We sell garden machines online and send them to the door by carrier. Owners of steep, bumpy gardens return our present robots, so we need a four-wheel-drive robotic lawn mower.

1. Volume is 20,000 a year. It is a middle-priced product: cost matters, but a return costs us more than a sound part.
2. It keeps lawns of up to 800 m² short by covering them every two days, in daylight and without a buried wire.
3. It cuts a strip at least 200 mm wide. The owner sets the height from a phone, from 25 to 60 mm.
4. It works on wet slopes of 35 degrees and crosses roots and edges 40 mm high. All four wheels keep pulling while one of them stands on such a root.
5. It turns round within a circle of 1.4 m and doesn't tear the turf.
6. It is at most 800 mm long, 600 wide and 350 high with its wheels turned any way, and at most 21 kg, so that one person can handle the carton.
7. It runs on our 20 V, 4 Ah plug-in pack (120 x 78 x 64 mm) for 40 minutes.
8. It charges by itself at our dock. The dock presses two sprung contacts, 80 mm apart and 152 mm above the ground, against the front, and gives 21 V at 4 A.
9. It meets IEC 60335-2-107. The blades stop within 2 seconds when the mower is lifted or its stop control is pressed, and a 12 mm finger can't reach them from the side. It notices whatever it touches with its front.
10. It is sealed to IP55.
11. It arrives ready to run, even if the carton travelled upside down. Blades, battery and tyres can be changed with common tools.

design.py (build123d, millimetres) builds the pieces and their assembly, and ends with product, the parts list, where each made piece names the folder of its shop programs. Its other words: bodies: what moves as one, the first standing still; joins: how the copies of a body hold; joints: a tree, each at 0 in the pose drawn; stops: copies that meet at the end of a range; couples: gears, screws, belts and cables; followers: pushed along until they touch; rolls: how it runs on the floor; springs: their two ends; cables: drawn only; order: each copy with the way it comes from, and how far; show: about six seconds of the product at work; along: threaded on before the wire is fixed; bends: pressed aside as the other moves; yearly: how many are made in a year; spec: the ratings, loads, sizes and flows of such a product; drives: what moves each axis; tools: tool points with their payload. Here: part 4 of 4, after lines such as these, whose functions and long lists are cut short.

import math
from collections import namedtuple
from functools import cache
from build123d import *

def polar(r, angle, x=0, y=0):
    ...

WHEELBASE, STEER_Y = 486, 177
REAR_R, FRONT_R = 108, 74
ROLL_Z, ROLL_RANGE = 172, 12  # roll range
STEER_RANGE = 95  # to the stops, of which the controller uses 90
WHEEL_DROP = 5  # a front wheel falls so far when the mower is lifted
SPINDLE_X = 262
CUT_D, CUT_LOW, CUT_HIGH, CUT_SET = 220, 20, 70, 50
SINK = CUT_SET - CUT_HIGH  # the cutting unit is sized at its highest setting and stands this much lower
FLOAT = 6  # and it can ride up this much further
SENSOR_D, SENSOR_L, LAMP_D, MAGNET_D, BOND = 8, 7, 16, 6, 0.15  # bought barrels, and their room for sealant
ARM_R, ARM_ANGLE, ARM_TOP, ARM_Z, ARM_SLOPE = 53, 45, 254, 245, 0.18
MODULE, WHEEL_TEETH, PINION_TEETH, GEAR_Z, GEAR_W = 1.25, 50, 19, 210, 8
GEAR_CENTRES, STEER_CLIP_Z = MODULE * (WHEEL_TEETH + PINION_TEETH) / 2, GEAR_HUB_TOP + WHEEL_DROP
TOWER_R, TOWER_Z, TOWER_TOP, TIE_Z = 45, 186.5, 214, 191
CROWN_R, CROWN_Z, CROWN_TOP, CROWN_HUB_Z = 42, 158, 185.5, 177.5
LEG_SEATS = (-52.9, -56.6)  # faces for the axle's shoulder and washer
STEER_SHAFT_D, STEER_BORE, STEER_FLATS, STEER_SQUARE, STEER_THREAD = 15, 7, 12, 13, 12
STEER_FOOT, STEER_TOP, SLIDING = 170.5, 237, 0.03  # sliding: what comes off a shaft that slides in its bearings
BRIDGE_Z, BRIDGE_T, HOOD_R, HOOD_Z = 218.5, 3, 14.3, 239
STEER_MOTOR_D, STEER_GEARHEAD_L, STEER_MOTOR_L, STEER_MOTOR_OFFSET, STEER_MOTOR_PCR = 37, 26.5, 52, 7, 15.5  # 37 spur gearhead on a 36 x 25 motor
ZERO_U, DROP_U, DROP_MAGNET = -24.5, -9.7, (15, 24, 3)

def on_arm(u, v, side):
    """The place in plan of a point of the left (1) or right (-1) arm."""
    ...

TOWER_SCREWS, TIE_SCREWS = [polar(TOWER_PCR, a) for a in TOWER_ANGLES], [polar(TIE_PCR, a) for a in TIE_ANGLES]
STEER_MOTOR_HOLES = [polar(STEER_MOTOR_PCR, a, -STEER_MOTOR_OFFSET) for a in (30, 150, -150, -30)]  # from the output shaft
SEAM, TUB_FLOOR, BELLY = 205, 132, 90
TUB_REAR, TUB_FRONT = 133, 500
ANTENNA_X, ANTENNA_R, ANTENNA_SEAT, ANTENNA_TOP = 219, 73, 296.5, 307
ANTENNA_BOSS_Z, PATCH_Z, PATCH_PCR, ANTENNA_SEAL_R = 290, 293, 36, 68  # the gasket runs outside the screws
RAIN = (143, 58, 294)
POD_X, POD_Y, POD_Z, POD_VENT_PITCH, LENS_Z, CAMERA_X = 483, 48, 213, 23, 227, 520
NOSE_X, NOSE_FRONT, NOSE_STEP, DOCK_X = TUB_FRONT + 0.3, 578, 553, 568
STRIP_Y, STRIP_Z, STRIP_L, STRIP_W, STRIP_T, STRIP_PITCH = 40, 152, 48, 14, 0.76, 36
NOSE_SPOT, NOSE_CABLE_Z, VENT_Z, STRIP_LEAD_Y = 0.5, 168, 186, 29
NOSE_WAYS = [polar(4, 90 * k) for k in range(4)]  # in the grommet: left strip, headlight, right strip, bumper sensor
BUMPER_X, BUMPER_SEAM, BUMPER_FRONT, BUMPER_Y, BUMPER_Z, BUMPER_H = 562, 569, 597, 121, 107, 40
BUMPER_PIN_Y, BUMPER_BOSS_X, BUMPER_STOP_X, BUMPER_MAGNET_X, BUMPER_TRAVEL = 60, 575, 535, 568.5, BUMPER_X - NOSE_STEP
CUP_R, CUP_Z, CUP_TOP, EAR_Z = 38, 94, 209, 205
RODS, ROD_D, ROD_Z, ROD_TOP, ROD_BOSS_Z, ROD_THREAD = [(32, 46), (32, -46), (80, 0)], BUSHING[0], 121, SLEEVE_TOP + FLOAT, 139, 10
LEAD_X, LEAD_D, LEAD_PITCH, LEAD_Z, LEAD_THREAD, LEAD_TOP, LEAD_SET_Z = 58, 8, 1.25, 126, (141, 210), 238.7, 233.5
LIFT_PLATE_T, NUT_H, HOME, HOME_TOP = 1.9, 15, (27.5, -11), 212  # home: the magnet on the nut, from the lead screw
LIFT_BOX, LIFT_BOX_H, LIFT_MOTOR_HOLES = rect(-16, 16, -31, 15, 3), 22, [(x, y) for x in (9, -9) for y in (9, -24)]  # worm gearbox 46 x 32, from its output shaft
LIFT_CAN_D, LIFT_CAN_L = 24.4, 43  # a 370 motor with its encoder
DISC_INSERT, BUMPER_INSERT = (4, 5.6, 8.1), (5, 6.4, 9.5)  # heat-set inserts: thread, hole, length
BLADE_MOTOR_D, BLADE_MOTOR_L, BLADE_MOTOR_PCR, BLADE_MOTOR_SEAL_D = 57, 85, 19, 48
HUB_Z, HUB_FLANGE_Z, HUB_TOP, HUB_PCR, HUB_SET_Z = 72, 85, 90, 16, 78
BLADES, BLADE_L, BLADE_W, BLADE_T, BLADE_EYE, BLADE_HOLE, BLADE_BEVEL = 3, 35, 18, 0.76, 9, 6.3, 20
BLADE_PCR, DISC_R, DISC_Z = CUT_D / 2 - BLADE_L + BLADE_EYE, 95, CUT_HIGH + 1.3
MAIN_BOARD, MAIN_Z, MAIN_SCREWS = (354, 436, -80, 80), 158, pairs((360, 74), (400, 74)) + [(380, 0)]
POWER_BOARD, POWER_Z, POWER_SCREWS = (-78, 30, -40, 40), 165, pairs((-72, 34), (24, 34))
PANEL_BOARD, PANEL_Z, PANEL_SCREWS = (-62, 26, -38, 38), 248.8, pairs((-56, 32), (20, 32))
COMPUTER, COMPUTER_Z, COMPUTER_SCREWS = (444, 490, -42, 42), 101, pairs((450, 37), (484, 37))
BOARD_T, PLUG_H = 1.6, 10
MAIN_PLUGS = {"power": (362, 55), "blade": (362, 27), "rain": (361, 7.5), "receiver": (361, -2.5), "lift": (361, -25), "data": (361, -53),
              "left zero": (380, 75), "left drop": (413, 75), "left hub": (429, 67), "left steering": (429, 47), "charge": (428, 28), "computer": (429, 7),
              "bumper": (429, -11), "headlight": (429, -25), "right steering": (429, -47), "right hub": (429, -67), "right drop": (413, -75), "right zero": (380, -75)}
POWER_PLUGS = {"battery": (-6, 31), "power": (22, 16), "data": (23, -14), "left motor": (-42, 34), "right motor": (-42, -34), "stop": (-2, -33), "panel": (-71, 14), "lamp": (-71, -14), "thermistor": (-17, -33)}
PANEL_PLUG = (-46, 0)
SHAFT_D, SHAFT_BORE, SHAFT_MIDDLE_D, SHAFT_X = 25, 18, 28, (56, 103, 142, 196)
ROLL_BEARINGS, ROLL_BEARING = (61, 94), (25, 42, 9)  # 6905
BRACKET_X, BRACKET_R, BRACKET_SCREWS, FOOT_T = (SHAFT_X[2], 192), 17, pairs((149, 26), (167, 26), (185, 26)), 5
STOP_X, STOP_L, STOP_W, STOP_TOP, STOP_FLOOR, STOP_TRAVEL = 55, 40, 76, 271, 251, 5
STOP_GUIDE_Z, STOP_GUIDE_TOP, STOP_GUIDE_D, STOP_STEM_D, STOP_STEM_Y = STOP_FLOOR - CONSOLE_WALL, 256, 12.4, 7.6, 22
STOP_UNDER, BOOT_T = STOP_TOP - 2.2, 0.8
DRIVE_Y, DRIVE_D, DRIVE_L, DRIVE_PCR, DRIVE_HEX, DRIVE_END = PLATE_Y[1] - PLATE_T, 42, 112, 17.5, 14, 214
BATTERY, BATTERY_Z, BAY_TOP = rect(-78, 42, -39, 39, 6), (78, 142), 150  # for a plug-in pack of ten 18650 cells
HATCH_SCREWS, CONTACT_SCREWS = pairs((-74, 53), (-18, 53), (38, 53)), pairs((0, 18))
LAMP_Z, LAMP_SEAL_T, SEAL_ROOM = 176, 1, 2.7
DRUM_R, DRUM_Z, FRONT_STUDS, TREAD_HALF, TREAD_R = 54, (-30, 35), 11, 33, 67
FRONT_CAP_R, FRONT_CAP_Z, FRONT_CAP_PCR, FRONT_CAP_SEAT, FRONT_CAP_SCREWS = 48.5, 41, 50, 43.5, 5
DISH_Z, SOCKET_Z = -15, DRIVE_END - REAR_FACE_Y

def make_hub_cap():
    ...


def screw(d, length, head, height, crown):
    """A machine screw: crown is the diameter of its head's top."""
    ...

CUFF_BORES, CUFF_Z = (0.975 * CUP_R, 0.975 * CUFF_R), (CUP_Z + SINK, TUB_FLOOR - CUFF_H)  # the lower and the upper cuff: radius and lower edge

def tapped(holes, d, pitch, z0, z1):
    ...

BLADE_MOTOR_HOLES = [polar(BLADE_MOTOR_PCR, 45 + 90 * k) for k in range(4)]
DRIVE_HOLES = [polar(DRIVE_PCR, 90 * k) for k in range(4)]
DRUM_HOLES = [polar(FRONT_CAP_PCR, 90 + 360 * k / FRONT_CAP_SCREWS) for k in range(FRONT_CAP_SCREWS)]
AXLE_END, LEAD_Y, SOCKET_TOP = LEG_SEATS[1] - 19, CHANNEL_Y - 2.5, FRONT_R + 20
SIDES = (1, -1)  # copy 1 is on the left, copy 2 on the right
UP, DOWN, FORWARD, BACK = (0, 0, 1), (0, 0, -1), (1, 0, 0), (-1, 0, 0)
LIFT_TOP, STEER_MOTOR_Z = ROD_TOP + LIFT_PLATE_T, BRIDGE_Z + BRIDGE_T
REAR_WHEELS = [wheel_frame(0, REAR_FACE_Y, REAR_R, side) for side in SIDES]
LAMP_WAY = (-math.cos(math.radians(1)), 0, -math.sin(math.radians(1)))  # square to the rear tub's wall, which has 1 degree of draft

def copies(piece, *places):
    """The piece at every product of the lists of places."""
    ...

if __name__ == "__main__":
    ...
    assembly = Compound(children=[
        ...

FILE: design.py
        *copies(screw(6, 16, 10, 6, 9.6), REAR_WHEELS, [Pos(0, 0, DISH_Z + 1.6)]),  # Wheel screw
        *copies(make_hub_cap(), REAR_WHEELS),  # Hub cap
    ])


# ---------------------------------------------------------------- the product

DARK, BLACK, WHITE, RED = "#38383a plastic", "#262627 plastic", "#f1f1f1 plastic", "#c41a26 plastic"


def made(material, finish, *names, **more):
    return {name: {"folder": name.lower().replace(" ", "_"), "material": material, "finish": finish, **more} for name in names}


def bought(what, *names, **more):
    return {name: {"bought": what, **more} for name in names}


def each(name, count, first=1):
    return [f"{name}-{k}" for k in range(first, first + count)]


def sided(name, k, count):
    """The copies of a piece on side k, which has count of them."""
    return each(name, count, (k - 1) * count + 1)


STEERING_MOTOR = "brushless spur geared motor 37 mm 20 V 10 W, 131:1, with Hall sensors and built-in driver, 1.25 Nm at 40 rpm"
HUB_MOTOR = "brushless hub motor 108 mm 20 V 25 W with planetary gear 30:1, Hall sensors, built-in driver with brake input and sealed socket, 2.5 Nm at 65 rpm"
REAR_MOTOR = "brushless planetary geared motor 42 mm 20 V 35 W, 100:1, with Hall sensors, lip seal and built-in driver with brake input, 5 Nm at 45 rpm"
BLADE_MOTOR = "brushless motor 57 mm 20 V 85 W with Hall sensors, shaft seal and built-in driver with brake input, 0.3 Nm at 2600 rpm"
LIFT_MOTOR = "worm geared motor 46 x 32 mm, 370 size, 20 V 5 W, 30:1, 0.08 Nm at 200 rpm, with Hall encoder"
STOP_SWITCH = "stop push switch 12 mm IP67 with panel seal, two NC contacts 24 V 2 A, opens after 1.2 of 5 travel"
STEERING_BEARING = "ball bearing 6002-2RS 15 x 32 x 9"
JOINT_BEARING = "ball bearing 6905-2RS 25 x 42 x 9"

pieces = {
    **made("PP-GF30", BLACK, "Front tub", "Rear tub"),
    **made("PP-GF30", DARK, "Rear rim", "Comb", "Blade guard"),
    **made("ASA", DARK, "Front shell", "Antenna cap", "Tower cap", "Camera pod", "Nose", "Rear lid", "Console", "Port cover", "Front cap", "Hub cap"),
    **made("ASA", WHITE, "Top cover"),
    **made("ASA", RED, "Stop button", "Joint collar"),
    **made("PP", DARK, "Deck", "Bumper", "Left mudguard", "Right mudguard", "Left fender", "Right fender", "Brush holder", "Lead cover"),
    **made("PA6-GF30", DARK, "Tower", "Steering gear", "Motor bridge", "Motor cup", "Blade disc", "Drive plate", "Battery hatch"),
    **made("acetal (POM)", "white plastic", "Lift nut"),
    **made("TPU", RED, "Front tyre", "Rear tyre"),
    **made("foam", "black rubber", "Front gasket", "Rear gasket", "Hatch gasket", "Antenna gasket", "Console gasket", "Port gasket", "Battery pad"),  # closed-cell EPDM
    **made("PC", "#2c2e33 plastic", "Panel", flexible=True),
    **made("aluminium A380", "#38383a paint", "Wheel arm"),
    **made("aluminium A380", "aluminium", "Bearing housing", "Shaft bracket"),
    **made("aluminium 6061-T6", "aluminium", "Blade hub", "Bearing spacer"),
    **made("stainless steel 303", "stainless steel", "Steering shaft", "Central shaft", "Lead screw"),  # greased
    **made("free-cutting steel 11SMnPb30", "blackened steel", "Steering pinion"),  # greased for life
    **made("galvanised steel DX51D", "zinc steel", "Lift plate"),
    **made("stainless steel 420", "stainless steel", "Blade"),
    **made("brass C260", "nickel", "Charging strip"),
    **made("stainless steel 304", "stainless steel", "Bumper spring", "Stop spring"),
    **made("FR4", "green", "Main board", "Power board", "Panel board"),
    **bought("TAPPING 2.9x9.5", "Receiver screw", "Camera screw", "Strip screw", "Main board screw", "Computer screw", "Port screw", "Panel board screw", "Brush screw", "Cheek screw", "Power board screw", finish="stainless steel"),
    **bought("TAPPING 2.9x13", "Tower cap screw", "Magnet screw", "Guard screw", finish="stainless steel"),
    **bought("TAPPING 4.2x13", "Cover screw", "Antenna screw", "Pod screw", "Mudguard screw", "Tower screw", "Console screw", "Stop screw", "Plate screw", finish="stainless steel"),
    **bought("TAPPING 4.2x16", "Shell screw", "Nose screw", "Ear screw", "Deck screw", "Bridge screw", "Lid screw", "Hatch screw", finish="stainless steel"),
    **bought("TAPPING 4.2x19", "Arm screw", "Comb screw", "Bracket screw", "Housing screw", finish="stainless steel"),
    **bought("TAPPING 4.2x22", "Fender screw", finish="stainless steel"),
    **bought("TAPPING 4.2x32", "Tie screw", finish="stainless steel"),
    # The machine screws, set screws and arm nuts have a locking patch on their threads. The blade hub's torque goes through its set screw on the shaft's flat.
    **bought("ISO7380 M4x8", "Disc screw", "Lead cover screw", finish="stainless steel"),
    **bought("ISO7380 M4x10", "Rod screw", "Lift plate screw", "Blade motor screw", "Hub screw", "Rear motor screw", finish="stainless steel"),
    **bought("ISO7380 M4x16", "Front cap screw", finish="blackened steel"),
    **bought("ISO7045 M3x6", "Lift motor screw"),
    **bought("ISO7045 M3x8", "Contact screw"),
    **bought("ISO10642 M3x8", "Steering motor screw"),
    **bought("ISO4762 M6x16", "Wheel screw", finish="stainless steel"),
    **bought("ISO4026 M3x4", "Lead set screw"),
    **bought("ISO4026 M4x5", "Hub set screw", "Pinion set screw", finish="stainless steel"),
    **bought("ISO7040 M12", "Axle nut", finish="stainless steel"),
    **bought("ISO4035 M12x0.75", "Switch nut"),
    **bought("ISO4035 M12x1", "Arm nut", finish="stainless steel"),
    **bought("panel nut M16 x 1", "Lamp nut", material="brass C360", finish="nickel", threads=tapped([(0, 0)], LAMP_D, 1, 0, 4)),
    **bought("washer ISO 7093 4.3 x 12 x 1", "Hub washer", material="stainless steel 304", finish="stainless steel"),
    **bought("ISO7089 M12", "Axle washer", finish="stainless steel"),
    **bought("ISO7089 M6", "Wheel washer", finish="stainless steel"),
    **bought("ISO7089 M5", "Stop washer"),
    **bought("NYLON M6", "Thrust washer"),
    **bought("heat-set insert M4 x 8.1, 6.3 over its knurls, for a hole of 5.6", "Disc insert", material="brass C360", finish="brass", threads=tapped([(0, 0)], 4, 0.7, 0, -DISC_INSERT[2])),
    **bought("heat-set insert M5 x 9.5, 7.1 over its knurls, for a hole of 6.4", "Bumper insert", material="brass C360", finish="brass", threads=tapped([(0, 0)], 5, 0.8, 0, -BUMPER_INSERT[2])),
    **bought("linear shaft 8 h6 x 120, hardened and ground, both ends tapped M4", "Guide rod", material="bearing steel 100Cr6", finish="chrome",
             threads=tapped([(0, 0)], 4, 0.7, ROD_TOP, ROD_TOP - ROD_THREAD) + tapped([(0, 0)], 4, 0.7, ROD_Z, ROD_Z + ROD_THREAD)),
    **bought("linear ball bushing LM8LUU 8 x 15 x 45", "Ball bushing", material="bearing steel 100Cr6", finish="steel", grams=31),
    **bought("MAGNET 6x2", "Steering magnet"),
    **bought("MAGNET 6x3", "Home magnet"),
    **bought("ring magnet 24 x 15 x 3 ferrite, poles on its faces", "Drop magnet", finish=BLACK, grams=4),
    **bought("ring magnet 12 x 3.3 x 3 NdFeB, nickel-plated", "Bumper magnet", finish="nickel", grams=2.4),
    **bought("ORING 62x1.5", "Tower seal"),
    **bought("ORING 5x1", "Cover screw seal"),
    **bought("ORING 3.5x1", "Cap screw seal"),
    **bought("ORING 48x1.5", "Blade motor seal"),
    **bought("O-ring 76 x 2, laid round an oblong collar", "Cap seal", material="rubber NBR", finish="black rubber"),
    **bought("sealing washer 16 x 19 x 1", "Lamp seal", material="rubber EPDM", finish="black rubber"),
    **bought("ORING 25x2", "Shaft seal"),
    **bought("ORING 24x3", "Joint seal"),
    **bought("ORING 42x2", "Rear motor seal"),
    **bought(STEERING_BEARING, "Steering bearing inner", material="bearing steel 100Cr6", finish="steel", grams=10),
    **bought(STEERING_BEARING, "Steering bearing outer", material="bearing steel 100Cr6", finish="steel", grams=20),
    **bought(JOINT_BEARING, "Joint bearing inner", material="bearing steel 100Cr6", finish="steel", grams=15),
    **bought(JOINT_BEARING, "Joint bearing outer", material="bearing steel 100Cr6", finish="steel", grams=27),
    **bought("circlip DIN 471 15 x 1", "Steering circlip", material="spring steel", finish="blackened steel", flexible=True),
    **bought("circlip DIN 471 25 x 1.2", "Shaft circlip", material="spring steel", finish="blackened steel", flexible=True),
    **bought("circlip DIN 472 42 x 1.75", "Housing circlip", material="spring steel", finish="blackened steel", flexible=True),
    **bought("shoulder screw ISO 7379 6 x 40 M5", "Bumper pin", material="stainless steel 304", finish="stainless steel", threads=[{"male": True, "d": 5, "pitch": 0.8, "from": [0, 0, 0], "to": [0, 0, -8]}]),
    **bought("mower blade shoulder screw M4, shoulder 6 x 1.3", "Blade screw", material="stainless steel 304", finish="stainless steel", threads=[{"male": True, "d": 4, "pitch": 0.7, "from": [0, 0, 0], "to": [0, 0, -7]}]),
    **bought("rubber bellows, cuffs 74 with an inner lip and 85, stroke 60", "Bellows", material="rubber EPDM", finish="black rubber"),
    **bought("stepless ear clamp 90 x 7", "Cuff clamp", material="stainless steel 304", finish="stainless steel", flexible=True),
    **bought("push-rod boot with flange, cuffs 11.7 and 7.4, 18 long", "Stop boot", material="silicone", finish="black rubber"),
    **bought("push-in membrane vent IP67 for a hole of 8", "Vent", material="silicone", finish="black rubber"),
    **bought("cable grommet for a hole of 7, one way of 4", "Steering grommet", material="rubber EPDM", finish="black rubber"),
    **bought("cable grommet for a hole of 14, one way of 3", "Camera grommet", material="rubber EPDM", finish="black rubber"),
    **bought("cable grommet for a hole of 16, four ways of 2.5", "Nose grommet", material="rubber EPDM", finish="black rubber"),
    **bought("strip brush, two rows of PA bristles", "Brush", material="PA6", finish=BLACK, grams=8),
    **bought(STEERING_MOTOR, "Steering motor", finish="steel", grams=215, threads=tapped(STEER_MOTOR_HOLES, 3, 0.5, 0, 7)),
    **bought(STEERING_MOTOR, "Steering motor output", finish="steel", grams=7),
    **bought(HUB_MOTOR, "Hub motor stator", finish="steel", grams=750, threads=[{"male": True, "d": 12, "pitch": 1.75, "from": [0, 0, LEG_SEATS[0] - 2], "to": [0, 0, AXLE_END]}]),
    **bought(HUB_MOTOR, "Hub motor rotor", finish="black paint", grams=700, threads=tapped(DRUM_HOLES, 4, 0.7, DRUM_Z[1], DRUM_Z[1] - 11)),
    **bought(REAR_MOTOR, "Rear motor", finish="steel", grams=780, threads=tapped(DRIVE_HOLES, 4, 0.7, 0, 9)),
    **bought(REAR_MOTOR, "Rear motor output", finish="steel", grams=110, threads=tapped([(0, 0)], 6, 1, SOCKET_Z, SOCKET_Z - 16)),
    **bought(BLADE_MOTOR, "Blade motor", finish="aluminium", grams=920, threads=tapped(BLADE_MOTOR_HOLES, 4, 0.7, 0, 9)),
    **bought(BLADE_MOTOR, "Blade motor rotor", finish="steel", grams=22, threads=tapped([(0, 0)], 4, 0.7, HUB_Z + 0.5, HUB_Z + 11)),
    **bought(LIFT_MOTOR, "Lift motor", finish="steel", grams=165, threads=tapped(LIFT_MOTOR_HOLES, 3, 0.5, 0, 6)),
    **bought(LIFT_MOTOR, "Lift motor output", finish="steel", grams=7),
    **bought(STOP_SWITCH, "Stop switch", finish=BLACK, grams=10, threads=[{"male": True, "d": 12, "pitch": 0.75, "from": [0, 0, 0], "to": [0, 0, -10]}]),
    **bought(STOP_SWITCH, "Stop switch plunger", finish=BLACK, grams=1),
    **bought("Hall sensor 8 mm barrel 5 V, switches at 25 mT", "Bumper sensor", "Steering sensor", "Drop sensor", finish=BLACK, grams=4),
    **bought("rain sensor with two electrodes 3.3 V", "Rain sensor", finish=DARK, grams=5),
    **bought("LED lamp 16 mm white 20 V 1 W IP67", "Headlight", finish="clear", grams=6),
    **bought("LED lamp 16 mm red 20 V 0.3 W IP67", "Rear lamp", finish=RED, grams=6, threads=[{"male": True, "d": LAMP_D, "pitch": 1, "from": [0, 0, 0], "to": [0, 0, -10]}]),
    **bought("RTK satellite receiver with patch antenna and ground plane 5 V 0.6 W", "Satellite receiver", finish="green", grams=95),
    **bought("wide-angle camera module, potted, IP67, 5 V 0.8 W", "Camera", finish="black plastic", grams=18),
    **bought("vision computer module with heat sink, Wi-Fi, Bluetooth and inertial sensor 5 V 6 W", "Vision computer", finish="aluminium", grams=130),
    **bought("plug-in lithium-ion battery pack 20 V 4 Ah, 30 A, with protection board, thermistor and recessed grip", "Battery", finish=BLACK, grams=700),
    **bought("battery contact block 20 V 30 A with thermistor contact", "Battery contacts", finish=BLACK, grams=20, threads=tapped(CONTACT_SCREWS, 3, 0.5, BAY_TOP, BAY_TOP - 6.5)),
}
pieces["Lead screw"]["threads"] = [{"male": True, "d": LEAD_D, "pitch": LEAD_PITCH, "from": [0, 0, LEAD_THREAD[0]], "to": [0, 0, LEAD_THREAD[1]]}]
pieces["Steering shaft"]["threads"] = [{"male": True, "d": STEER_THREAD, "pitch": 1, "from": [0, 0, STEER_FOOT], "to": [0, 0, CROWN_HUB_Z]}]
pieces["Lift nut"]["threads"] = tapped([(0, 0)], LEAD_D, LEAD_PITCH, EAR_Z - NUT_H, EAR_Z)


# ---------------------------------------------------------------- links and joints

HANDS = [(1, "left", 1), (2, "right", -1)]  # copy, name, side


def one(k, *names):
    return [f"{name}-{k}" for name in names]


bodies = {
    "frame": ["Front tub-1"],
    "rear body": [*one(1, "Rear tub", "Rear gasket", "Rear lid", "Rear lamp", "Lamp seal", "Lamp nut", "Port gasket", "Port cover", "Console gasket", "Console", "Panel", "Panel board", "Stop switch", "Switch nut", "Left fender", "Right fender", "Power board",
                       "Battery contacts", "Battery", "Hatch gasket", "Battery hatch", "Bearing housing", "Bearing spacer", "Housing circlip"),
                  *(copy for name, count in {"Joint bearing outer": 2, "Housing screw": 4, "Stop boot": 2, "Lid screw": 6, "Port screw": 2, "Console screw": 4, "Panel board screw": 4, "Stop spring": 2, "Fender screw": 4, "Cheek screw": 2,
                                             "Brush holder": 2, "Brush": 2, "Brush screw": 4, "Power board screw": 4, "Contact screw": 2, "Hatch screw": 6, "Battery pad": 2, "Drive plate": 2, "Plate screw": 8,
                                             "Rear motor": 2, "Rear motor screw": 8, "Rear motor seal": 2}.items() for copy in each(name, count))],
    "lead screw": one(1, "Lead screw", "Lift motor output", "Lead set screw", "Thrust washer"),
    "lift nut": ["Lift nut-1", "Home magnet-1"],
    "cutting unit": [*one(1, "Motor cup", "Blade motor", "Blade motor seal", "Blade guard"), *each("Blade motor screw", 4), *each("Ball bushing", 2), *each("Guard screw", 4)],
    "disc": [*one(1, "Blade motor rotor", "Blade hub", "Hub set screw", "Hub washer", "Hub screw", "Blade disc"), *each("Disc screw", 3), *each("Disc insert", BLADES), *each("Blade screw", BLADES)],
    **{f"blade {k + 1}": [f"Blade-{k + 1}"] for k in range(BLADES)},
    "bumper": [*one(1, "Bumper", "Bumper magnet", "Magnet screw"), *each("Bumper insert", 2), *each("Bumper pin", 2)],
    "plunger": ["Stop switch plunger-1"],
    "stop button": ["Stop button-1", *each("Stop washer", 2), *each("Stop screw", 2)],
}
LIFT_RANGE = [CUT_LOW - CUT_SET, CUT_HIGH - CUT_SET]
joints = [
    {"name": "body roll", "type": "hinge", "on": "frame", "moves": "rear body", "at": [ROLL_BEARINGS[1], 0, ROLL_Z], "axis": FORWARD, "range": [-ROLL_RANGE, ROLL_RANGE], "holds_by": "load",
     "lifted": True},
    {"name": "lift", "type": "slide", "on": "frame", "moves": "lift nut", "at": [SPINDLE_X + LEAD_X, 0, EAR_Z + SINK], "axis": UP, "range": LIFT_RANGE},
    {"name": "lead screw", "type": "hinge", "on": "frame", "moves": "lead screw", "at": [SPINDLE_X + LEAD_X, 0, LEAD_Z], "axis": UP},
    {"name": "float", "type": "slide", "on": "frame", "moves": "cutting unit", "at": [SPINDLE_X + RODS[0][0], 0, EAR_Z + SINK], "axis": UP, "range": [LIFT_RANGE[0] - 1, LIFT_RANGE[1] + FLOAT]},
    {"name": "disc", "type": "hinge", "on": "cutting unit", "moves": "disc", "at": [SPINDLE_X, 0, CUP_Z + SINK], "axis": UP},
    *({"name": f"blade {k + 1}", "type": "hinge", "on": "disc", "moves": f"blade {k + 1}", "at": [*polar(BLADE_PCR, 360 * k / BLADES, SPINDLE_X), CUT_SET], "axis": UP} for k in range(BLADES)),
    {"name": "bump", "type": "slide", "on": "frame", "moves": "bumper", "at": [NOSE_STEP, 0, BUMPER_Z], "axis": FORWARD, "range": [-BUMPER_TRAVEL, 0]},
    {"name": "stop", "type": "slide", "on": "rear body", "moves": "stop button", "at": [STOP_X, 0, STOP_FLOOR], "axis": UP, "range": [-STOP_TRAVEL, 0]},
    {"name": "stop switch", "type": "slide", "on": "rear body", "moves": "plunger", "at": [STOP_X, 0, STOP_FLOOR], "axis": UP, "range": [-STOP_TRAVEL, 0]},
]
couples = [{"follows": "lead screw", "drive": "lift", "ratio": -360 / LEAD_PITCH, "between": ["Lead screw-1", "Lift nut-1"]}]
drives = [
    {"joint": "lift", "by": ["Lift motor-1", "Lift motor output-1"], "rated": 60, "peak": 120, "speed": 4},  # it finds its zero at the home magnet, 1 above the tub
    {"joint": "disc", "by": ["Blade motor-1", "Blade motor rotor-1"], "rated": 0.3, "peak": 0.6, "speed": 2600 * 6},
]
joins = [
    *([rubber, seat, "press"] for rubber, seat in (("Bellows-1", "Front tub-1"), ("Camera grommet-1", "Front shell-1"), ("Nose grommet-1", "Front tub-1"), ("Vent-1", "Front tub-1"))),
    ["Central shaft-1", "Shaft bracket-1", "glue"],  # retaining compound, as for the bushings
    ["Cuff clamp-1", "Bellows-1", "clamp"],
    ["Home magnet-1", "Lift nut-1", "press"],
    *([rod, "Front tub-1", "press"] for rod in each("Guide rod", 3)),
    *([insert, "Blade disc-1", "press"] for insert in each("Disc insert", BLADES)),  # melted in, as are the bumper's
    ["Housing circlip-1", "Bearing housing-1", "snap"],
    *([a, b, "glue"] for a, b in (("Rain sensor-1", "Front shell-1"), ("Headlight-1", "Nose-1"), ("Bumper sensor-1", "Nose-1"))),
    *([a, b, "glue"] for a, b in (("Panel-1", "Console-1"), ("Console gasket-1", "Rear lid-1"), ("Antenna gasket-1", "Front shell-1"),
                                  *((pad, "Battery hatch-1") for pad in each("Battery pad", 2)))),  # self-adhesive
]
for k, hand, side in HANDS:
    bodies[f"{hand} gear"] = [*one(k, "Steering gear", "Steering magnet"), *sided("Steering bearing inner", k, 2)]
    bodies[f"{hand} arm"] = [*one(k, "Wheel arm", "Arm nut", "Lead cover", "Steering shaft", "Steering circlip", "Drop magnet", "Steering grommet", "Hub motor stator", "Axle washer", "Axle nut"),
                             *sided("Lead cover screw", k, 2)]
    bodies[f"{hand} pinion"] = one(k, "Steering pinion", "Pinion set screw", "Steering motor output")
    bodies[f"{hand} front wheel"] = [*one(k, "Hub motor rotor", "Front tyre", "Front cap"), *sided("Front cap screw", k, FRONT_CAP_SCREWS)]
    bodies[f"{hand} rear wheel"] = one(k, "Rear motor output", "Rear rim", "Rear tyre", "Wheel washer", "Wheel screw", "Hub cap")
    joints += [
        {"name": f"{hand} steering", "type": "hinge", "on": "frame", "moves": f"{hand} gear", "at": [WHEELBASE, side * STEER_Y, TOWER_Z], "axis": UP, "range": [-STEER_RANGE, STEER_RANGE]},
        {"name": f"{hand} drop", "type": "slide", "on": f"{hand} gear", "moves": f"{hand} arm", "at": [WHEELBASE, side * STEER_Y, TOWER_Z], "axis": UP, "range": [-WHEEL_DROP, 0], "holds_by": "load", "lifted": True},
        {"name": f"{hand} pinion", "type": "hinge", "on": "frame", "moves": f"{hand} pinion", "at": [*on_arm(-GEAR_CENTRES, 0, side), GEAR_Z], "axis": UP},
        {"name": f"{hand} front wheel", "type": "hinge", "on": f"{hand} arm", "moves": f"{hand} front wheel", "at": [WHEELBASE, side * STEER_Y, FRONT_R], "axis": [0, 1, 0]},
        {"name": f"{hand} rear wheel", "type": "hinge", "on": "rear body", "moves": f"{hand} rear wheel", "at": [0, side * DRIVE_Y, REAR_R], "axis": [0, 1, 0]},
    ]
    couples.append({"follows": f"{hand} pinion", "drive": f"{hand} steering", "ratio": -WHEEL_TEETH / PINION_TEETH, "between": one(k, "Steering pinion", "Steering gear")})
    drives += [
        {"joint": f"{hand} steering", "by": one(k, "Steering motor", "Steering motor output"), "rated": 3, "peak": 6, "speed": 90},
        {"joint": f"{hand} front wheel", "by": one(k, "Hub motor stator", "Hub motor rotor"), "rated": 2.5, "peak": 5, "speed": 65 * 6},
        {"joint": f"{hand} rear wheel", "by": one(k, "Rear motor", "Rear motor output"), "rated": 5, "peak": 10, "speed": 45 * 6},
    ]
    joins += [
        [*one(k, "Drop magnet", "Steering shaft"), "glue"],
        [*one(k, "Drop sensor", "Motor bridge"), "glue"],
        [f"Ball bushing-{k}", "Motor cup-1", "glue"],
        [f"Stop boot-{k}", "Console-1", "press"],
        [f"Shaft circlip-{k}", "Central shaft-1", "snap"],
        [*one(k, "Steering grommet", "Steering shaft"), "press"],
        [*one(k, "Steering magnet", "Steering gear"), "glue"],
        [*one(k, "Rear tyre", "Rear rim"), "snap"],
        *([ring, f"Tower-{k}", "press"] for ring in sided("Steering bearing outer", k, 2)),
        [f"Joint bearing outer-{k}", "Bearing housing-1", "press"],
        [f"Bumper insert-{k}", "Bumper-1", "press"],
        [*one(k, "Steering sensor", "Motor bridge"), "glue"],
        [*one(k, "Steering circlip", "Steering shaft"), "snap"],
        [*one(k, "Hub cap", "Rear rim"), "snap"],
    ]

# ---------------------------------------------------------------- order of assembly


def first(*copies):
    return {"put": list(copies)}


def step(way, travel, *copies):
    return {"put": list(copies), "from": list(way), "travel": travel}


def unit(name, way, travel, *steps):
    """A group that is built aside and then put in; without a travel, way is a path."""
    return [{"group": name, "steps": list(steps)}, step(way, travel, f"@{name}") if travel else {"put": [f"@{name}"], "path": way}]


def steering_steps(k, hand, side):
    """Only the bearings' outer rings are pressed, on the bench; the shaft slides in by hand."""
    rings = list(zip(sided("Steering bearing outer", k, 2), sided("Steering bearing inner", k, 2)))
    return [
        *unit(f"{hand} tower", DOWN, 200, first(f"Tower-{k}"), step(DOWN, 20, *rings[0]), step(UP, 20, *rings[1]), step(UP, 20, f"Tower seal-{k}")),
        step(UP, 40, *sided("Tower screw", k, len(TOWER_SCREWS))), step(DOWN, 240, f"Steering shaft-{k}"),
        *unit(f"{hand} gear", UP, 30, first(f"Steering gear-{k}"), step(UP, 10, f"Steering magnet-{k}")),
        step(UP, 20, f"Steering circlip-{k}"), step(UP, 20, f"Drop magnet-{k}"), step(UP, 20, f"Steering grommet-{k}"),
        *unit(f"{hand} steering drive", UP, 50, first(f"Motor bridge-{k}"), step(UP, 40, f"Steering sensor-{k}", f"Drop sensor-{k}"), step(UP, 40, *one(k, "Steering motor", "Steering motor output")),
              step(DOWN, 20, *sided("Steering motor screw", k, 4)), step(DOWN, 25, f"Steering pinion-{k}"), step((*polar(1, side * ARM_ANGLE + 180 / PINION_TEETH), 0), 60, f"Pinion set screw-{k}")),
        step(UP, 70, *sided("Bridge screw", k, 2)),
    ]


def front_wheel_steps(k, hand, side):
    """The arms go on once the shell is tied down, for their crowns hide the ties."""
    out = (0, side, 0)
    return [
        step(DOWN, 150, f"Wheel arm-{k}"), step(DOWN, 130, f"Arm nut-{k}"), step(DOWN, 120, f"Lead cover-{k}"), step(DOWN, 120, *sided("Lead cover screw", k, 2)),
        *unit(f"{hand} front wheel", out, 150, first(*one(k, "Hub motor stator", "Hub motor rotor")), step(out, 80, f"Front tyre-{k}"), step(out, 20, f"Front cap-{k}"),
              step(out, 30, *sided("Front cap screw", k, FRONT_CAP_SCREWS))),
        {"put": [f"Axle washer-{k}"], "path": [[0, -20 * side, 0], [0, 0, -60]]}, {"put": [f"Axle nut-{k}"], "path": [[0, -17 * side, 0], [0, 0, -60]]},
    ]


def rear_drive_steps(k, hand, side):
    out, inward = (0, side, 0), (0, -side, 0)
    return [
        *unit(f"{hand} rear drive", out, 130, first(*one(k, "Rear motor", "Rear motor output")), step(inward, 120, f"Rear motor seal-{k}"), step(out, 70, f"Drive plate-{k}"), step(out, 60, *sided("Rear motor screw", k, 4))),
        step(out, 60, *sided("Plate screw", k, 4)),
    ]


def rear_wheel_steps(k, hand, side):
    out = (0, side, 0)
    return [
        *unit(f"{hand} fender", UP, 80, first(f"{hand.title()} fender-1"), *unit(f"{hand} brush", DOWN, 60, first(f"Brush holder-{k}"), step(UP, 40, f"Brush-{k}")), step(DOWN, 60, *sided("Brush screw", k, 2))),
        step(out, 90, f"Cheek screw-{k}"),
        *unit(f"{hand} rear wheel", out, 80, first(f"Rear rim-{k}"), step(out, 70, f"Rear tyre-{k}")),
        step(out, 30, f"Wheel washer-{k}"), step(out, 40, f"Wheel screw-{k}"), step(out, 30, f"Hub cap-{k}"),
    ]


order = [
    first("Front tub-1"), step(FORWARD, 20, "Nose grommet-1", "Vent-1"),
    *unit("nose", FORWARD, 60, first("Nose-1"), step(FORWARD, 30, *each("Charging strip", 2), "Headlight-1"), step(FORWARD, 30, *each("Strip screw", 4)), step(BACK, 70, "Bumper sensor-1"),
          step(FORWARD, 40, *each("Bumper spring", 2)), *unit("bumper", FORWARD, 40, first("Bumper-1"), step(BACK, 30, *each("Bumper insert", 2), "Bumper magnet-1"), step(BACK, 30, "Magnet screw-1")), step(BACK, 100, *each("Bumper pin", 2))),
    step(BACK, 25, *each("Nose screw", 2)), step(DOWN, 30, *each("Ear screw", 2)),
    step(UP, 70, "Shaft bracket-1"),
    *unit("central shaft", BACK, 90, first("Central shaft-1"), step(FORWARD, 80, "Shaft seal-1")),
    {"put": ["Shaft circlip-2"], "path": [[20, 0, 0], [0, 0, 70]]}, step(UP, 60, *each("Bracket screw", len(BRACKET_SCREWS))),
    step(BACK, 80, "Joint collar-1"), step(BACK, 70, "Joint seal-1"),
    step(UP, 120, *each("Guide rod", 3)), step(DOWN, 30, *each("Rod screw", 3)),
    *unit("lead screw", UP, 130, first("Lead screw-1"), *unit("lift nut", DOWN, 70, first("Lift nut-1"), step(UP, 10, "Home magnet-1"))),
    *unit("cutting unit", UP, 230, first("Motor cup-1"), step(UP, 60, *each("Ball bushing", 2)), step(UP, 150, "Blade motor seal-1"), step(UP, 170, "Blade motor-1", "Blade motor rotor-1"),
          step(DOWN, 40, *each("Blade motor screw", 4)), step(DOWN, 30, "Blade hub-1"), step(DOWN, 10, "Hub washer-1"), step(DOWN, 20, "Hub screw-1"), step(FORWARD, 70, "Hub set screw-1")),
    *unit("bellows", DOWN, 90, first("Bellows-1"), step(UP, 10, "Cuff clamp-1")),
    step(UP, 20, "Thrust washer-1"),
    *unit("lift drive", UP, 30, first("Lift plate-1"), step(UP, 20, "Lift motor-1", "Lift motor output-1"), step(DOWN, 20, *each("Lift motor screw", 4))),
    step(UP, 70, *each("Lift plate screw", 3)), step((0, 1, 0), 20, "Lead set screw-1"),
    *steering_steps(*HANDS[0]), *steering_steps(*HANDS[1]),
    step(UP, 180, "Vision computer-1"), step(UP, 180, *each("Computer screw", 4)),
    step(UP, 130, "Main board-1"), step(UP, 130, *each("Main board screw", 5)),
    step(UP, 90, "Front gasket-1"),
    *unit("shell", UP, 100, first("Front shell-1"), step(UP, 20, "Rain sensor-1"), step(FORWARD, 40, "Camera grommet-1"),
          *unit("camera pod", FORWARD, 60, first("Camera pod-1"), step(BACK, 60, "Camera-1"), step(BACK, 60, *each("Camera screw", 2))), step(BACK, 20, *each("Pod screw", 2)),
          step(UP, 50, *each("Cover screw seal", 6)), step(UP, 80, "Top cover-1"), step(DOWN, 100, *each("Cover screw", 6)), step(UP, 20, "Antenna gasket-1"),
          *unit("antenna", UP, 30, first("Antenna cap-1"), step(DOWN, 20, "Satellite receiver-1"), step(DOWN, 30, *each("Receiver screw", 3))), step(DOWN, 100, *each("Antenna screw", 3)),
          step(UP, 20, *each("Cap seal", 2)), step(UP, 60, *each("Cap screw seal", 4)), step(UP, 60, *each("Tower cap", 2)), step(DOWN, 60, *each("Tower cap screw", 4))),
    step(DOWN, 170, *each("Shell screw", 6), *each("Arm screw", 2), *each("Tie screw", 2 * len(TIE_SCREWS))),
    *unit("deck", DOWN, 180, first("Deck-1"), step(UP, 40, "Left mudguard-1", "Right mudguard-1"), step(DOWN, 120, *each("Mudguard screw", 4))),
    step(DOWN, 100, *each("Deck screw", 4)),
    *front_wheel_steps(*HANDS[0]), *front_wheel_steps(*HANDS[1]),
    step(DOWN, 90, "Comb-1"), step(DOWN, 90, *each("Comb screw", 2)),
    *unit("rear body", BACK, 90, first("Rear tub-1"),
          *unit("bearing housing", UP, 80, first("Bearing housing-1"), step(FORWARD, 60, *one(1, "Joint bearing outer", "Joint bearing inner")), step(FORWARD, 50, "Bearing spacer-1"),
                step(FORWARD, 30, *one(2, "Joint bearing outer", "Joint bearing inner")), step(FORWARD, 20, "Housing circlip-1")),
          step(UP, 50, *each("Housing screw", 4)), step(LAMP_WAY, 10, "Lamp seal-1"), step(LAMP_WAY, 30, "Rear lamp-1"), step([-v for v in LAMP_WAY], 15, "Lamp nut-1"), step(DOWN, 90, "Battery contacts-1"), step(UP, 70, *each("Contact screw", 2)),
          *rear_drive_steps(*HANDS[0]), *rear_drive_steps(*HANDS[1])),
    {"put": ["Shaft circlip-1"], "path": [[-20, 0, 0], [0, 0, 70]]},
    step(UP, 50, "Power board-1"), step(UP, 50, *each("Power board screw", 4)),
    {"put": ["Rear gasket-1"], "path": [[0, 0, 25], [-30, 0, 0], [0, 0, 100]]},
    *unit("rear lid", [[0, 0, 25], [-22, 0, 0], [0, 0, 100]], None, first("Rear lid-1"), step(UP, 30, "Port gasket-1", "Console gasket-1"), step(UP, 30, "Port cover-1"), step(UP, 30, *each("Port screw", 2)),
          *unit("console", UP, 50, first("Console-1"), step(UP, 10, "Panel-1"), step(DOWN, 20, "Panel board-1"), step(DOWN, 30, *each("Panel board screw", 4)),
                step(UP, 50, "Stop switch-1", "Stop switch plunger-1"), step(DOWN, 30, "Switch nut-1"), step(UP, 30, *each("Stop boot", 2)), step(UP, 30, *each("Stop spring", 2)), step(UP, 40, "Stop button-1"), step(DOWN, 20, *each("Stop washer", 2)), step(DOWN, 30, *each("Stop screw", 2))),
          step(DOWN, 60, *each("Console screw", 4))),
    step(DOWN, 160, *each("Lid screw", 6)),
    *rear_wheel_steps(*HANDS[0]), *rear_wheel_steps(*HANDS[1]),
    step(DOWN, 160, *each("Fender screw", 4)),
    step(DOWN, 90, "Battery-1"), step(DOWN, 20, "Hatch gasket-1"),
    *unit("hatch", DOWN, 20, first("Battery hatch-1"), step(UP, 10, *each("Battery pad", 2))), step(DOWN, 30, *each("Hatch screw", 6)),
    step(DOWN, 40, "Blade guard-1"), step(DOWN, 40, *each("Guard screw", 4)),
    *unit("blade disc", DOWN, 40, first("Blade disc-1"), step(DOWN, 20, *each("Disc insert", BLADES))), step(DOWN, 40, *each("Disc screw", 3)),
    step(DOWN, 20, *each("Blade", BLADES)), step(DOWN, 20, *each("Blade screw", BLADES)),
]

# ---------------------------------------------------------------- harness


def cable(d, *runs):
    """runs: a body and the points of the cable that lie on it; a point is (x, y, z), or (x, y, z, way) where the cable has to leave straight."""
    spots = [(body, p) for body, *points in runs for p in points]
    places = [Vector(*p[:3]) for _, p in spots]
    through = []
    for k, (body, p) in enumerate(spots):
        way = Vector(p[3]) if len(p) > 3 else (places[k + 1] - places[k]).normalized() + (places[k] - places[k - 1]).normalized()
        through.append([body, [round(v, 1) for v in places[k]], [round(v, 2) for v in way.normalized()]])
    return {"d": d, "finish": "black rubber", "through": through}


def main_plug(name):
    return (*MAIN_PLUGS[name], MAIN_Z + PLUG_H, DOWN)


def power_plug(name, way=DOWN):
    return (*POWER_PLUGS[name], POWER_Z + PLUG_H, way)


def through_grommet(k):
    y, z = NOSE_WAYS[k]
    return [(TUB_FRONT + x, y, NOSE_CABLE_Z + z, BACK) for x in (4, -8)]


def front_wheel_cables(k, hand, side):
    arm = lambda u, v, z, *way: (*on_arm(u, v, side), z, *way)
    way = lambda angle: (*polar(1, side * (ARM_ANGLE + angle)), 0)
    leg = lambda y, z, *way: (WHEELBASE, side * (STEER_Y + y), z, *way)
    return [
        cable(4, (f"{hand} arm", leg(LEAD_Y, SOCKET_TOP, UP), leg(LEAD_Y, 156, UP), leg(LEAD_Y + 12, 168, (0, side, 0)), leg(-12, 162.5, (0, side, 0)), leg(0, 174.5, UP)),
              ("frame", leg(0, STEER_TOP, UP), leg(0, 250, UP), arm(-10.8, 6.2, 262.5, way(150)), arm(-21.6, 12.4, 250, DOWN), arm(-21.6, 12.4, 246, DOWN), arm(-25, 24.5, 233.5, way(105)), arm(-41, 37, 233, way(180)),
               arm(-80, 37, 230), (416, side * 90, 200), main_plug(f"{hand} hub"))),
        cable(3.5, ("frame", arm(-GEAR_CENTRES - STEER_MOTOR_OFFSET - STEER_MOTOR_D / 2 - 2, 0, 252, DOWN), arm(-70.6, 0, 249, DOWN), arm(-82, -3, 237.5, way(195)), (426, side * 72, 228), main_plug(f"{hand} steering"))),
        cable(2, ("frame", arm(ZERO_U, 0, BRIDGE_Z + SENSOR_L + 4, UP), arm(ZERO_U, -7, 237, way(-90)), arm(-32, -23, 235), arm(-55, -27, 232), arm(-80, -6, 226), (395, side * 100, 208), main_plug(f"{hand} zero"))),
        cable(2, ("frame", arm(DROP_U, 0, HOOD_Z + SENSOR_L + 4, UP), arm(-14, -5.5, 257, way(-128)), arm(-19, -12, 249, DOWN), arm(-27, -22, 238.5), arm(-55, -27, 237), arm(-84, -12, 232), (409, side * 90, 212), main_plug(f"{hand} drop"))),
        cable(4.5, ("rear body", (-10, side * (DRIVE_Y - DRIVE_L), REAR_R + 10, (0, -side, 1)), (-14, side * 51, 142), (-22, side * 56, 175, UP), (-32, side * 45, 191), power_plug(f"{hand} motor"))),
    ]


# Supply: the 20 V pack (18 V nominal, 4 Ah, 30 A, own protection and thermistor) -> contact block -> power board: 30 A fuse, shunt with current and voltage sensor -> rail BAT.
# Rail MOT, 20 V, 25 A with every drive at its peak: BAT through two switches in series, three transistors (50 A each) and relay K1 (30 A). The controller closes K1 first, with no
# current; the transistors then raise MOT in 6 ms, at 5 A. Before each start it tries each switch alone, and does not start if MOT rises. It slows the drives above 15 A.
# A resistor empties the rail between the two switches, and K1 closes no sooner than 0.1 s after the transistors went off.
# Stop: one NC contact lies in K1's coil. The other carries the controller's signal DRIVE on as RUN, which holds the transistors on, frees the brake inputs of the wheel and blade
# drivers, and is read by the controller. Either contact cuts every drive. K1 then lays MOT on 2.2 ohm, and the drivers, whose logic is on 5 V, short their windings:
# that stops the disc within 2 seconds and brakes the wheels. The controller keeps both switches off until two keys are pressed.
# Lift: a front wheel that leaves the ground drops 5, and its magnet leaves the drop sensor; that, a broken lead or tilt (inertial sensor) opens both switches.
# Rails 5 V, 2 A (step-down converter) and 3.3 V, 0.3 A (regulator) are made on the main board, behind 2 A and a latch. They are fed from between the charging transistors, whose
# diodes pass LINK (BAT through 7 A) or the dock, whichever is higher, so the dock also wakes a mower whose pack has shut itself off. The panel's first key or the dock
# sets the latch; the controller lets it go on a long press, after 20 idle minutes or at 16 V. The mower is then off and draws under 0.1 mA, and starts again only with its code.
# The dock's charger (21.0 V, limited to 4 A) feeds LINK through the strips, 5 A and two transistors back to back. The controller reads the strips' voltage, charges only between
# 0 and 45 degrees, and ends when the pack takes under 0.2 A; the strips are dead off the dock.
# Power board: rear motors (own drivers; MOT through 3.5 A each, 3 A peak; 5 V, RUN, speed, direction, pulses), stop switch and rear lamp (BAT through 0.5 A), thermistor,
# panel board (3.3 V, two-wire bus, the first key's line). The power trunk (LINK, 2 MOT, 2 ground; 1.3 mm2) and the data trunk (16 cores) run through the central shaft.
# Main board: blade motor (own driver; MOT through 10 A, 10 A peak; looped for the lift), hub motors (own drivers; 3 A each, 2.5 A peak; down the steering shafts and under the lead covers),
# steering motors (own drivers; 2 A each, 1.6 A peak), lift motor with its encoder (a DRV8871 bridge, 0.5 A), Hall sensors for steering zero, wheel drop and bumper, receiver and
# vision computer (5 V), rain sensor (3.3 V), headlight (0.5 A, switched by a transistor). The camera hangs on the vision computer.
# Leads that pass a shaft or a grommet are threaded with bare crimp contacts, and then clicked into their plugs; those of the strips are soldered to the strips' backs.
# The leads from the shell and the rear lid lie in loops, so that they are plugged in with the cover held 100 above its seam.
cables = [
    *(cable(2.8, ("rear body", (x, 0, BAY_TOP + 4, UP), (x, 9, POWER_Z - 2, (0, 1, 0)), (x, 40, POWER_Z - 4, (0, 1, 0)), (x - 2, 52, POWER_Z + 8, UP), (x - 4, 41.5, POWER_Z + 20, (0, -1, 0)),
                  (POWER_PLUGS["battery"][0] + x, *power_plug("battery")[1:]))) for x in (2.5, -2.5)),
    cable(2, ("rear body", (0, -3, BAY_TOP + 4, UP), (0, -10, POWER_Z - 4, (0, -1, 0)), (-6, -40, POWER_Z - 4), (-12, -49, POWER_Z + 6, UP), (-15, -41, POWER_Z + 20), power_plug("thermistor"))),
    *(cable(d, ("rear body", power_plug(name, UP), (22, side * 15, 208.5, UP), (1, side * 13, 229.5, BACK), (-20, side * 9, 208.5, DOWN),
                (1, side * 5, 187.5, FORWARD), (SHAFT_X[0] - 4, side * 4.2, ROLL_Z, FORWARD)),
            ("frame", (SHAFT_X[0] + 4, side * 4.2, ROLL_Z, FORWARD), (SHAFT_X[3], side * 4.2, ROLL_Z, FORWARD), (216, side * 18, ROLL_Z, (*polar(1, side * 69), 0)), (232, side * 53, 174), (270, side * 72, 180, FORWARD), (335, side * 62, 198), main_plug(name)))
      for name, d, side in (("power", 7, 1), ("data", 6, -1))),
    cable(3, ("rear body", (STOP_X, 0, STOP_FLOOR - 26, DOWN), (68, -6, 210), (95, -30, 210), (80, -58, 212), (40, -62, 212), (8, -48, 205), power_plug("stop"))),
    cable(3, ("rear body", (*PANEL_PLUG, PANEL_Z, DOWN), (-46, -14, 226), (-44, -48, 222), (-58, -64, 215), (-72, -48, 210), (-62, -5, 210), (-48, 30, 212), (-60, 48, 210), (-72, 34, 207, (0, -1, -0.2)), power_plug("panel"))),
    cable(2.5, ("rear body", (-82.5, 0, LAMP_Z, FORWARD), (-68, 0, LAMP_Z, FORWARD), (-57, 0, 187, UP), (-64, -7, 197), (*POWER_PLUGS["lamp"], 187, DOWN), power_plug("lamp"))),
    *front_wheel_cables(*HANDS[0]), *front_wheel_cables(*HANDS[1]),
    cable(5.5, ("cutting unit", (SPINDLE_X - 12, 0, CUP_Z + 3 + BLADE_MOTOR_L + SINK, UP), (SPINDLE_X - 14, 0, CUP_TOP + SINK, UP)),
          ("frame", (SPINDLE_X - 10, 42, 262, (0, 1, 0)), (SPINDLE_X + 15, 80, 235), (335, 60, 215), main_plug("blade"))),
    cable(3.5, ("frame", (SPINDLE_X + LEAD_X, LIFT_BOX[0][1] - LIFT_CAN_L, LIFT_TOP + LIFT_CAN_D / 2, (0, -1, 0)), (332, -88, 248), (348, -70, 230), (360, -30, 205), main_plug("lift"))),

    cable(3, ("frame", (ANTENNA_X, -10, PATCH_Z - 8, DOWN), (195, -25, 255), (180, -60, 235), (215, -88, 225), (300, -85, 222), (350, -50, 228), (364, -10, 215), main_plug("receiver"))),
    cable(2, ("frame", (*RAIN[:2], RAIN[2] - 9, DOWN), (152, 40, 250), (175, 10, 225), (200, 45, 215), (215, 90, 225), (310, 92, 245), (362, 25, 225), main_plug("rain"))),
    cable(4, ("frame", (460, 0, COMPUTER_Z + 24, UP), (457, 2, 169, UP), (443, 5, 183, BACK), main_plug("computer"))),
    cable(3, ("frame", (CAMERA_X - 5, 0, LENS_Z, BACK), (POD_X - 6, 0, LENS_Z, BACK), (435, 0, 232), (398, -16, 235), (410, -38, 225), (462, -30, 205), (476, -14, 160), (476, -12, COMPUTER_Z + 24, DOWN))),
    cable(2.4, ("frame", (NOSE_STEP - SENSOR_L - 4, 0, BUMPER_Z, BACK), (522, 0, 135), *through_grommet(3), (445, -11, 188), main_plug("bumper"))),
    cable(2.4, ("frame", (DOCK_X - 10, 0, STRIP_Z, BACK), *through_grommet(1), (445, -24, 190), main_plug("headlight"))),
    *(cable(2.4, ("frame", (DOCK_X, side * STRIP_LEAD_Y, STRIP_Z, BACK), (DOCK_X - 14, side * STRIP_LEAD_Y, STRIP_Z, BACK), (530, side * 16, 162), *through_grommet(1 - side),
                  (445, 24 + 2 * side, 190), (MAIN_PLUGS["charge"][0], MAIN_PLUGS["charge"][1] + 2 * side, *main_plug("charge")[2:]))) for side in SIDES),
]

product = {
    "name": "Four-wheel-drive robotic lawn mower",
    "yearly": 20000,
    "pieces": pieces,
    "bodies": bodies,
    "joins": joins,
    "joints": joints,
    "couples": couples,
    "drives": drives,
    "followers": [{"joint": "float", "between": ["Motor cup-1", "Lift nut-1"], "toward": -1}, {"joint": "stop switch", "between": ["Stop switch plunger-1", "Stop button-1"], "toward": 1}],
    "stops": [
        *({"joint": "body roll", "at": side * ROLL_RANGE, "between": ["Rear tub-1", "Front tub-1"]} for side in SIDES),
        *({"joint": f"{hand} steering", "at": side * STEER_RANGE, "between": one(k, "Steering gear", "Motor bridge")} for k, hand, _ in HANDS for side in SIDES),
        *({"joint": f"{hand} drop", "at": 0, "between": [f"Steering shaft-{k}", sided("Steering bearing inner", k, 2)[0]]} for k, hand, _ in HANDS),
        *({"joint": f"{hand} drop", "at": -WHEEL_DROP, "between": one(k, "Steering circlip", "Steering gear")} for k, hand, _ in HANDS),
        {"joint": "bump", "at": 0, "between": ["Bumper pin-1", "Nose-1"]},
        {"joint": "bump", "at": -BUMPER_TRAVEL, "between": ["Bumper-1", "Nose-1"]},
        {"joint": "stop", "at": 0, "between": ["Stop washer-1", "Console-1"]},
        {"joint": "stop", "at": -STOP_TRAVEL, "between": ["Stop button-1", "Console-1"]},
    ],
    "springs": [
        {"copy": "Bellows-1", "from": ["frame", [SPINDLE_X, 0, TUB_FLOOR]], "to": ["cutting unit", [SPINDLE_X, 0, CUFF_Z[0]]]},  # a seal that stretches with the stroke, at under 4 N
        *({"copy": f"Bumper spring-{k}", "from": ["frame", [NOSE_STEP, side * BUMPER_PIN_Y, BUMPER_Z]], "to": ["bumper", [BUMPER_BOSS_X, side * BUMPER_PIN_Y, BUMPER_Z]]} for k, _, side in HANDS),
        *({"copy": f"Stop spring-{k}", "from": ["rear body", [STOP_X, side * STOP_STEM_Y, STOP_FLOOR + BOOT_T]], "to": ["stop button", [STOP_X, side * STOP_STEM_Y, STOP_UNDER]]} for k, _, side in HANDS),
    ],
    "bends": [[boot, "Stop button-1"] for boot in each("Stop boot", 2)],
    "rolls": {"along": [1, 0, 0], "wheels": [[f"{hand} {end} wheel", f"{end.title()} tyre-{k}"] for k, hand, _ in HANDS for end in ("front", "rear")]},
    "tools": [{"on": "Blade disc-1", "at": [SPINDLE_X, 0, CUT_SET], "payload_kg": 0}],
    "cables": cables,
    "order": order,
    "show": [
        {"move": {"lift": LIFT_RANGE[0], "disc": 360}, "seconds": 1.2},
        {"move": {"roll": 350, "disc": 1800}, "seconds": 1.6, "steady": True},
        {"move": {"left steering": 50, "right steering": 35, "disc": 2520}, "seconds": 0.8},
        {"move": {"left steering": -45, "right steering": -60, "disc": 3240}, "seconds": 1},
        {"move": {"left steering": 0, "right steering": 0, "roll": 450, "lift": LIFT_RANGE[1], "disc": 3960}, "seconds": 1.2},
        {"move": {"body roll": 0.7 * ROLL_RANGE, "disc": 4320}, "seconds": 0.5},
        {"move": {"body roll": 0, "stop": -STOP_TRAVEL}, "seconds": 0.5},
    ],
    "spec": {"grams": 18500, "volts": 20, "watts": 108, "run_hours": 0.67, "ip": 55,
             "loads": [*({"joint": drive["joint"], "newton_metres": drive["peak"]} for drive in drives if drive["joint"] != "lift"), {"joint": "bump", "newtons": 60},
                       {"on": "Front tyre-1", "newtons": 68, "way": BACK, "at": [WHEELBASE, STEER_Y, 0]}]},  # a hub motor's peak at the ground
}
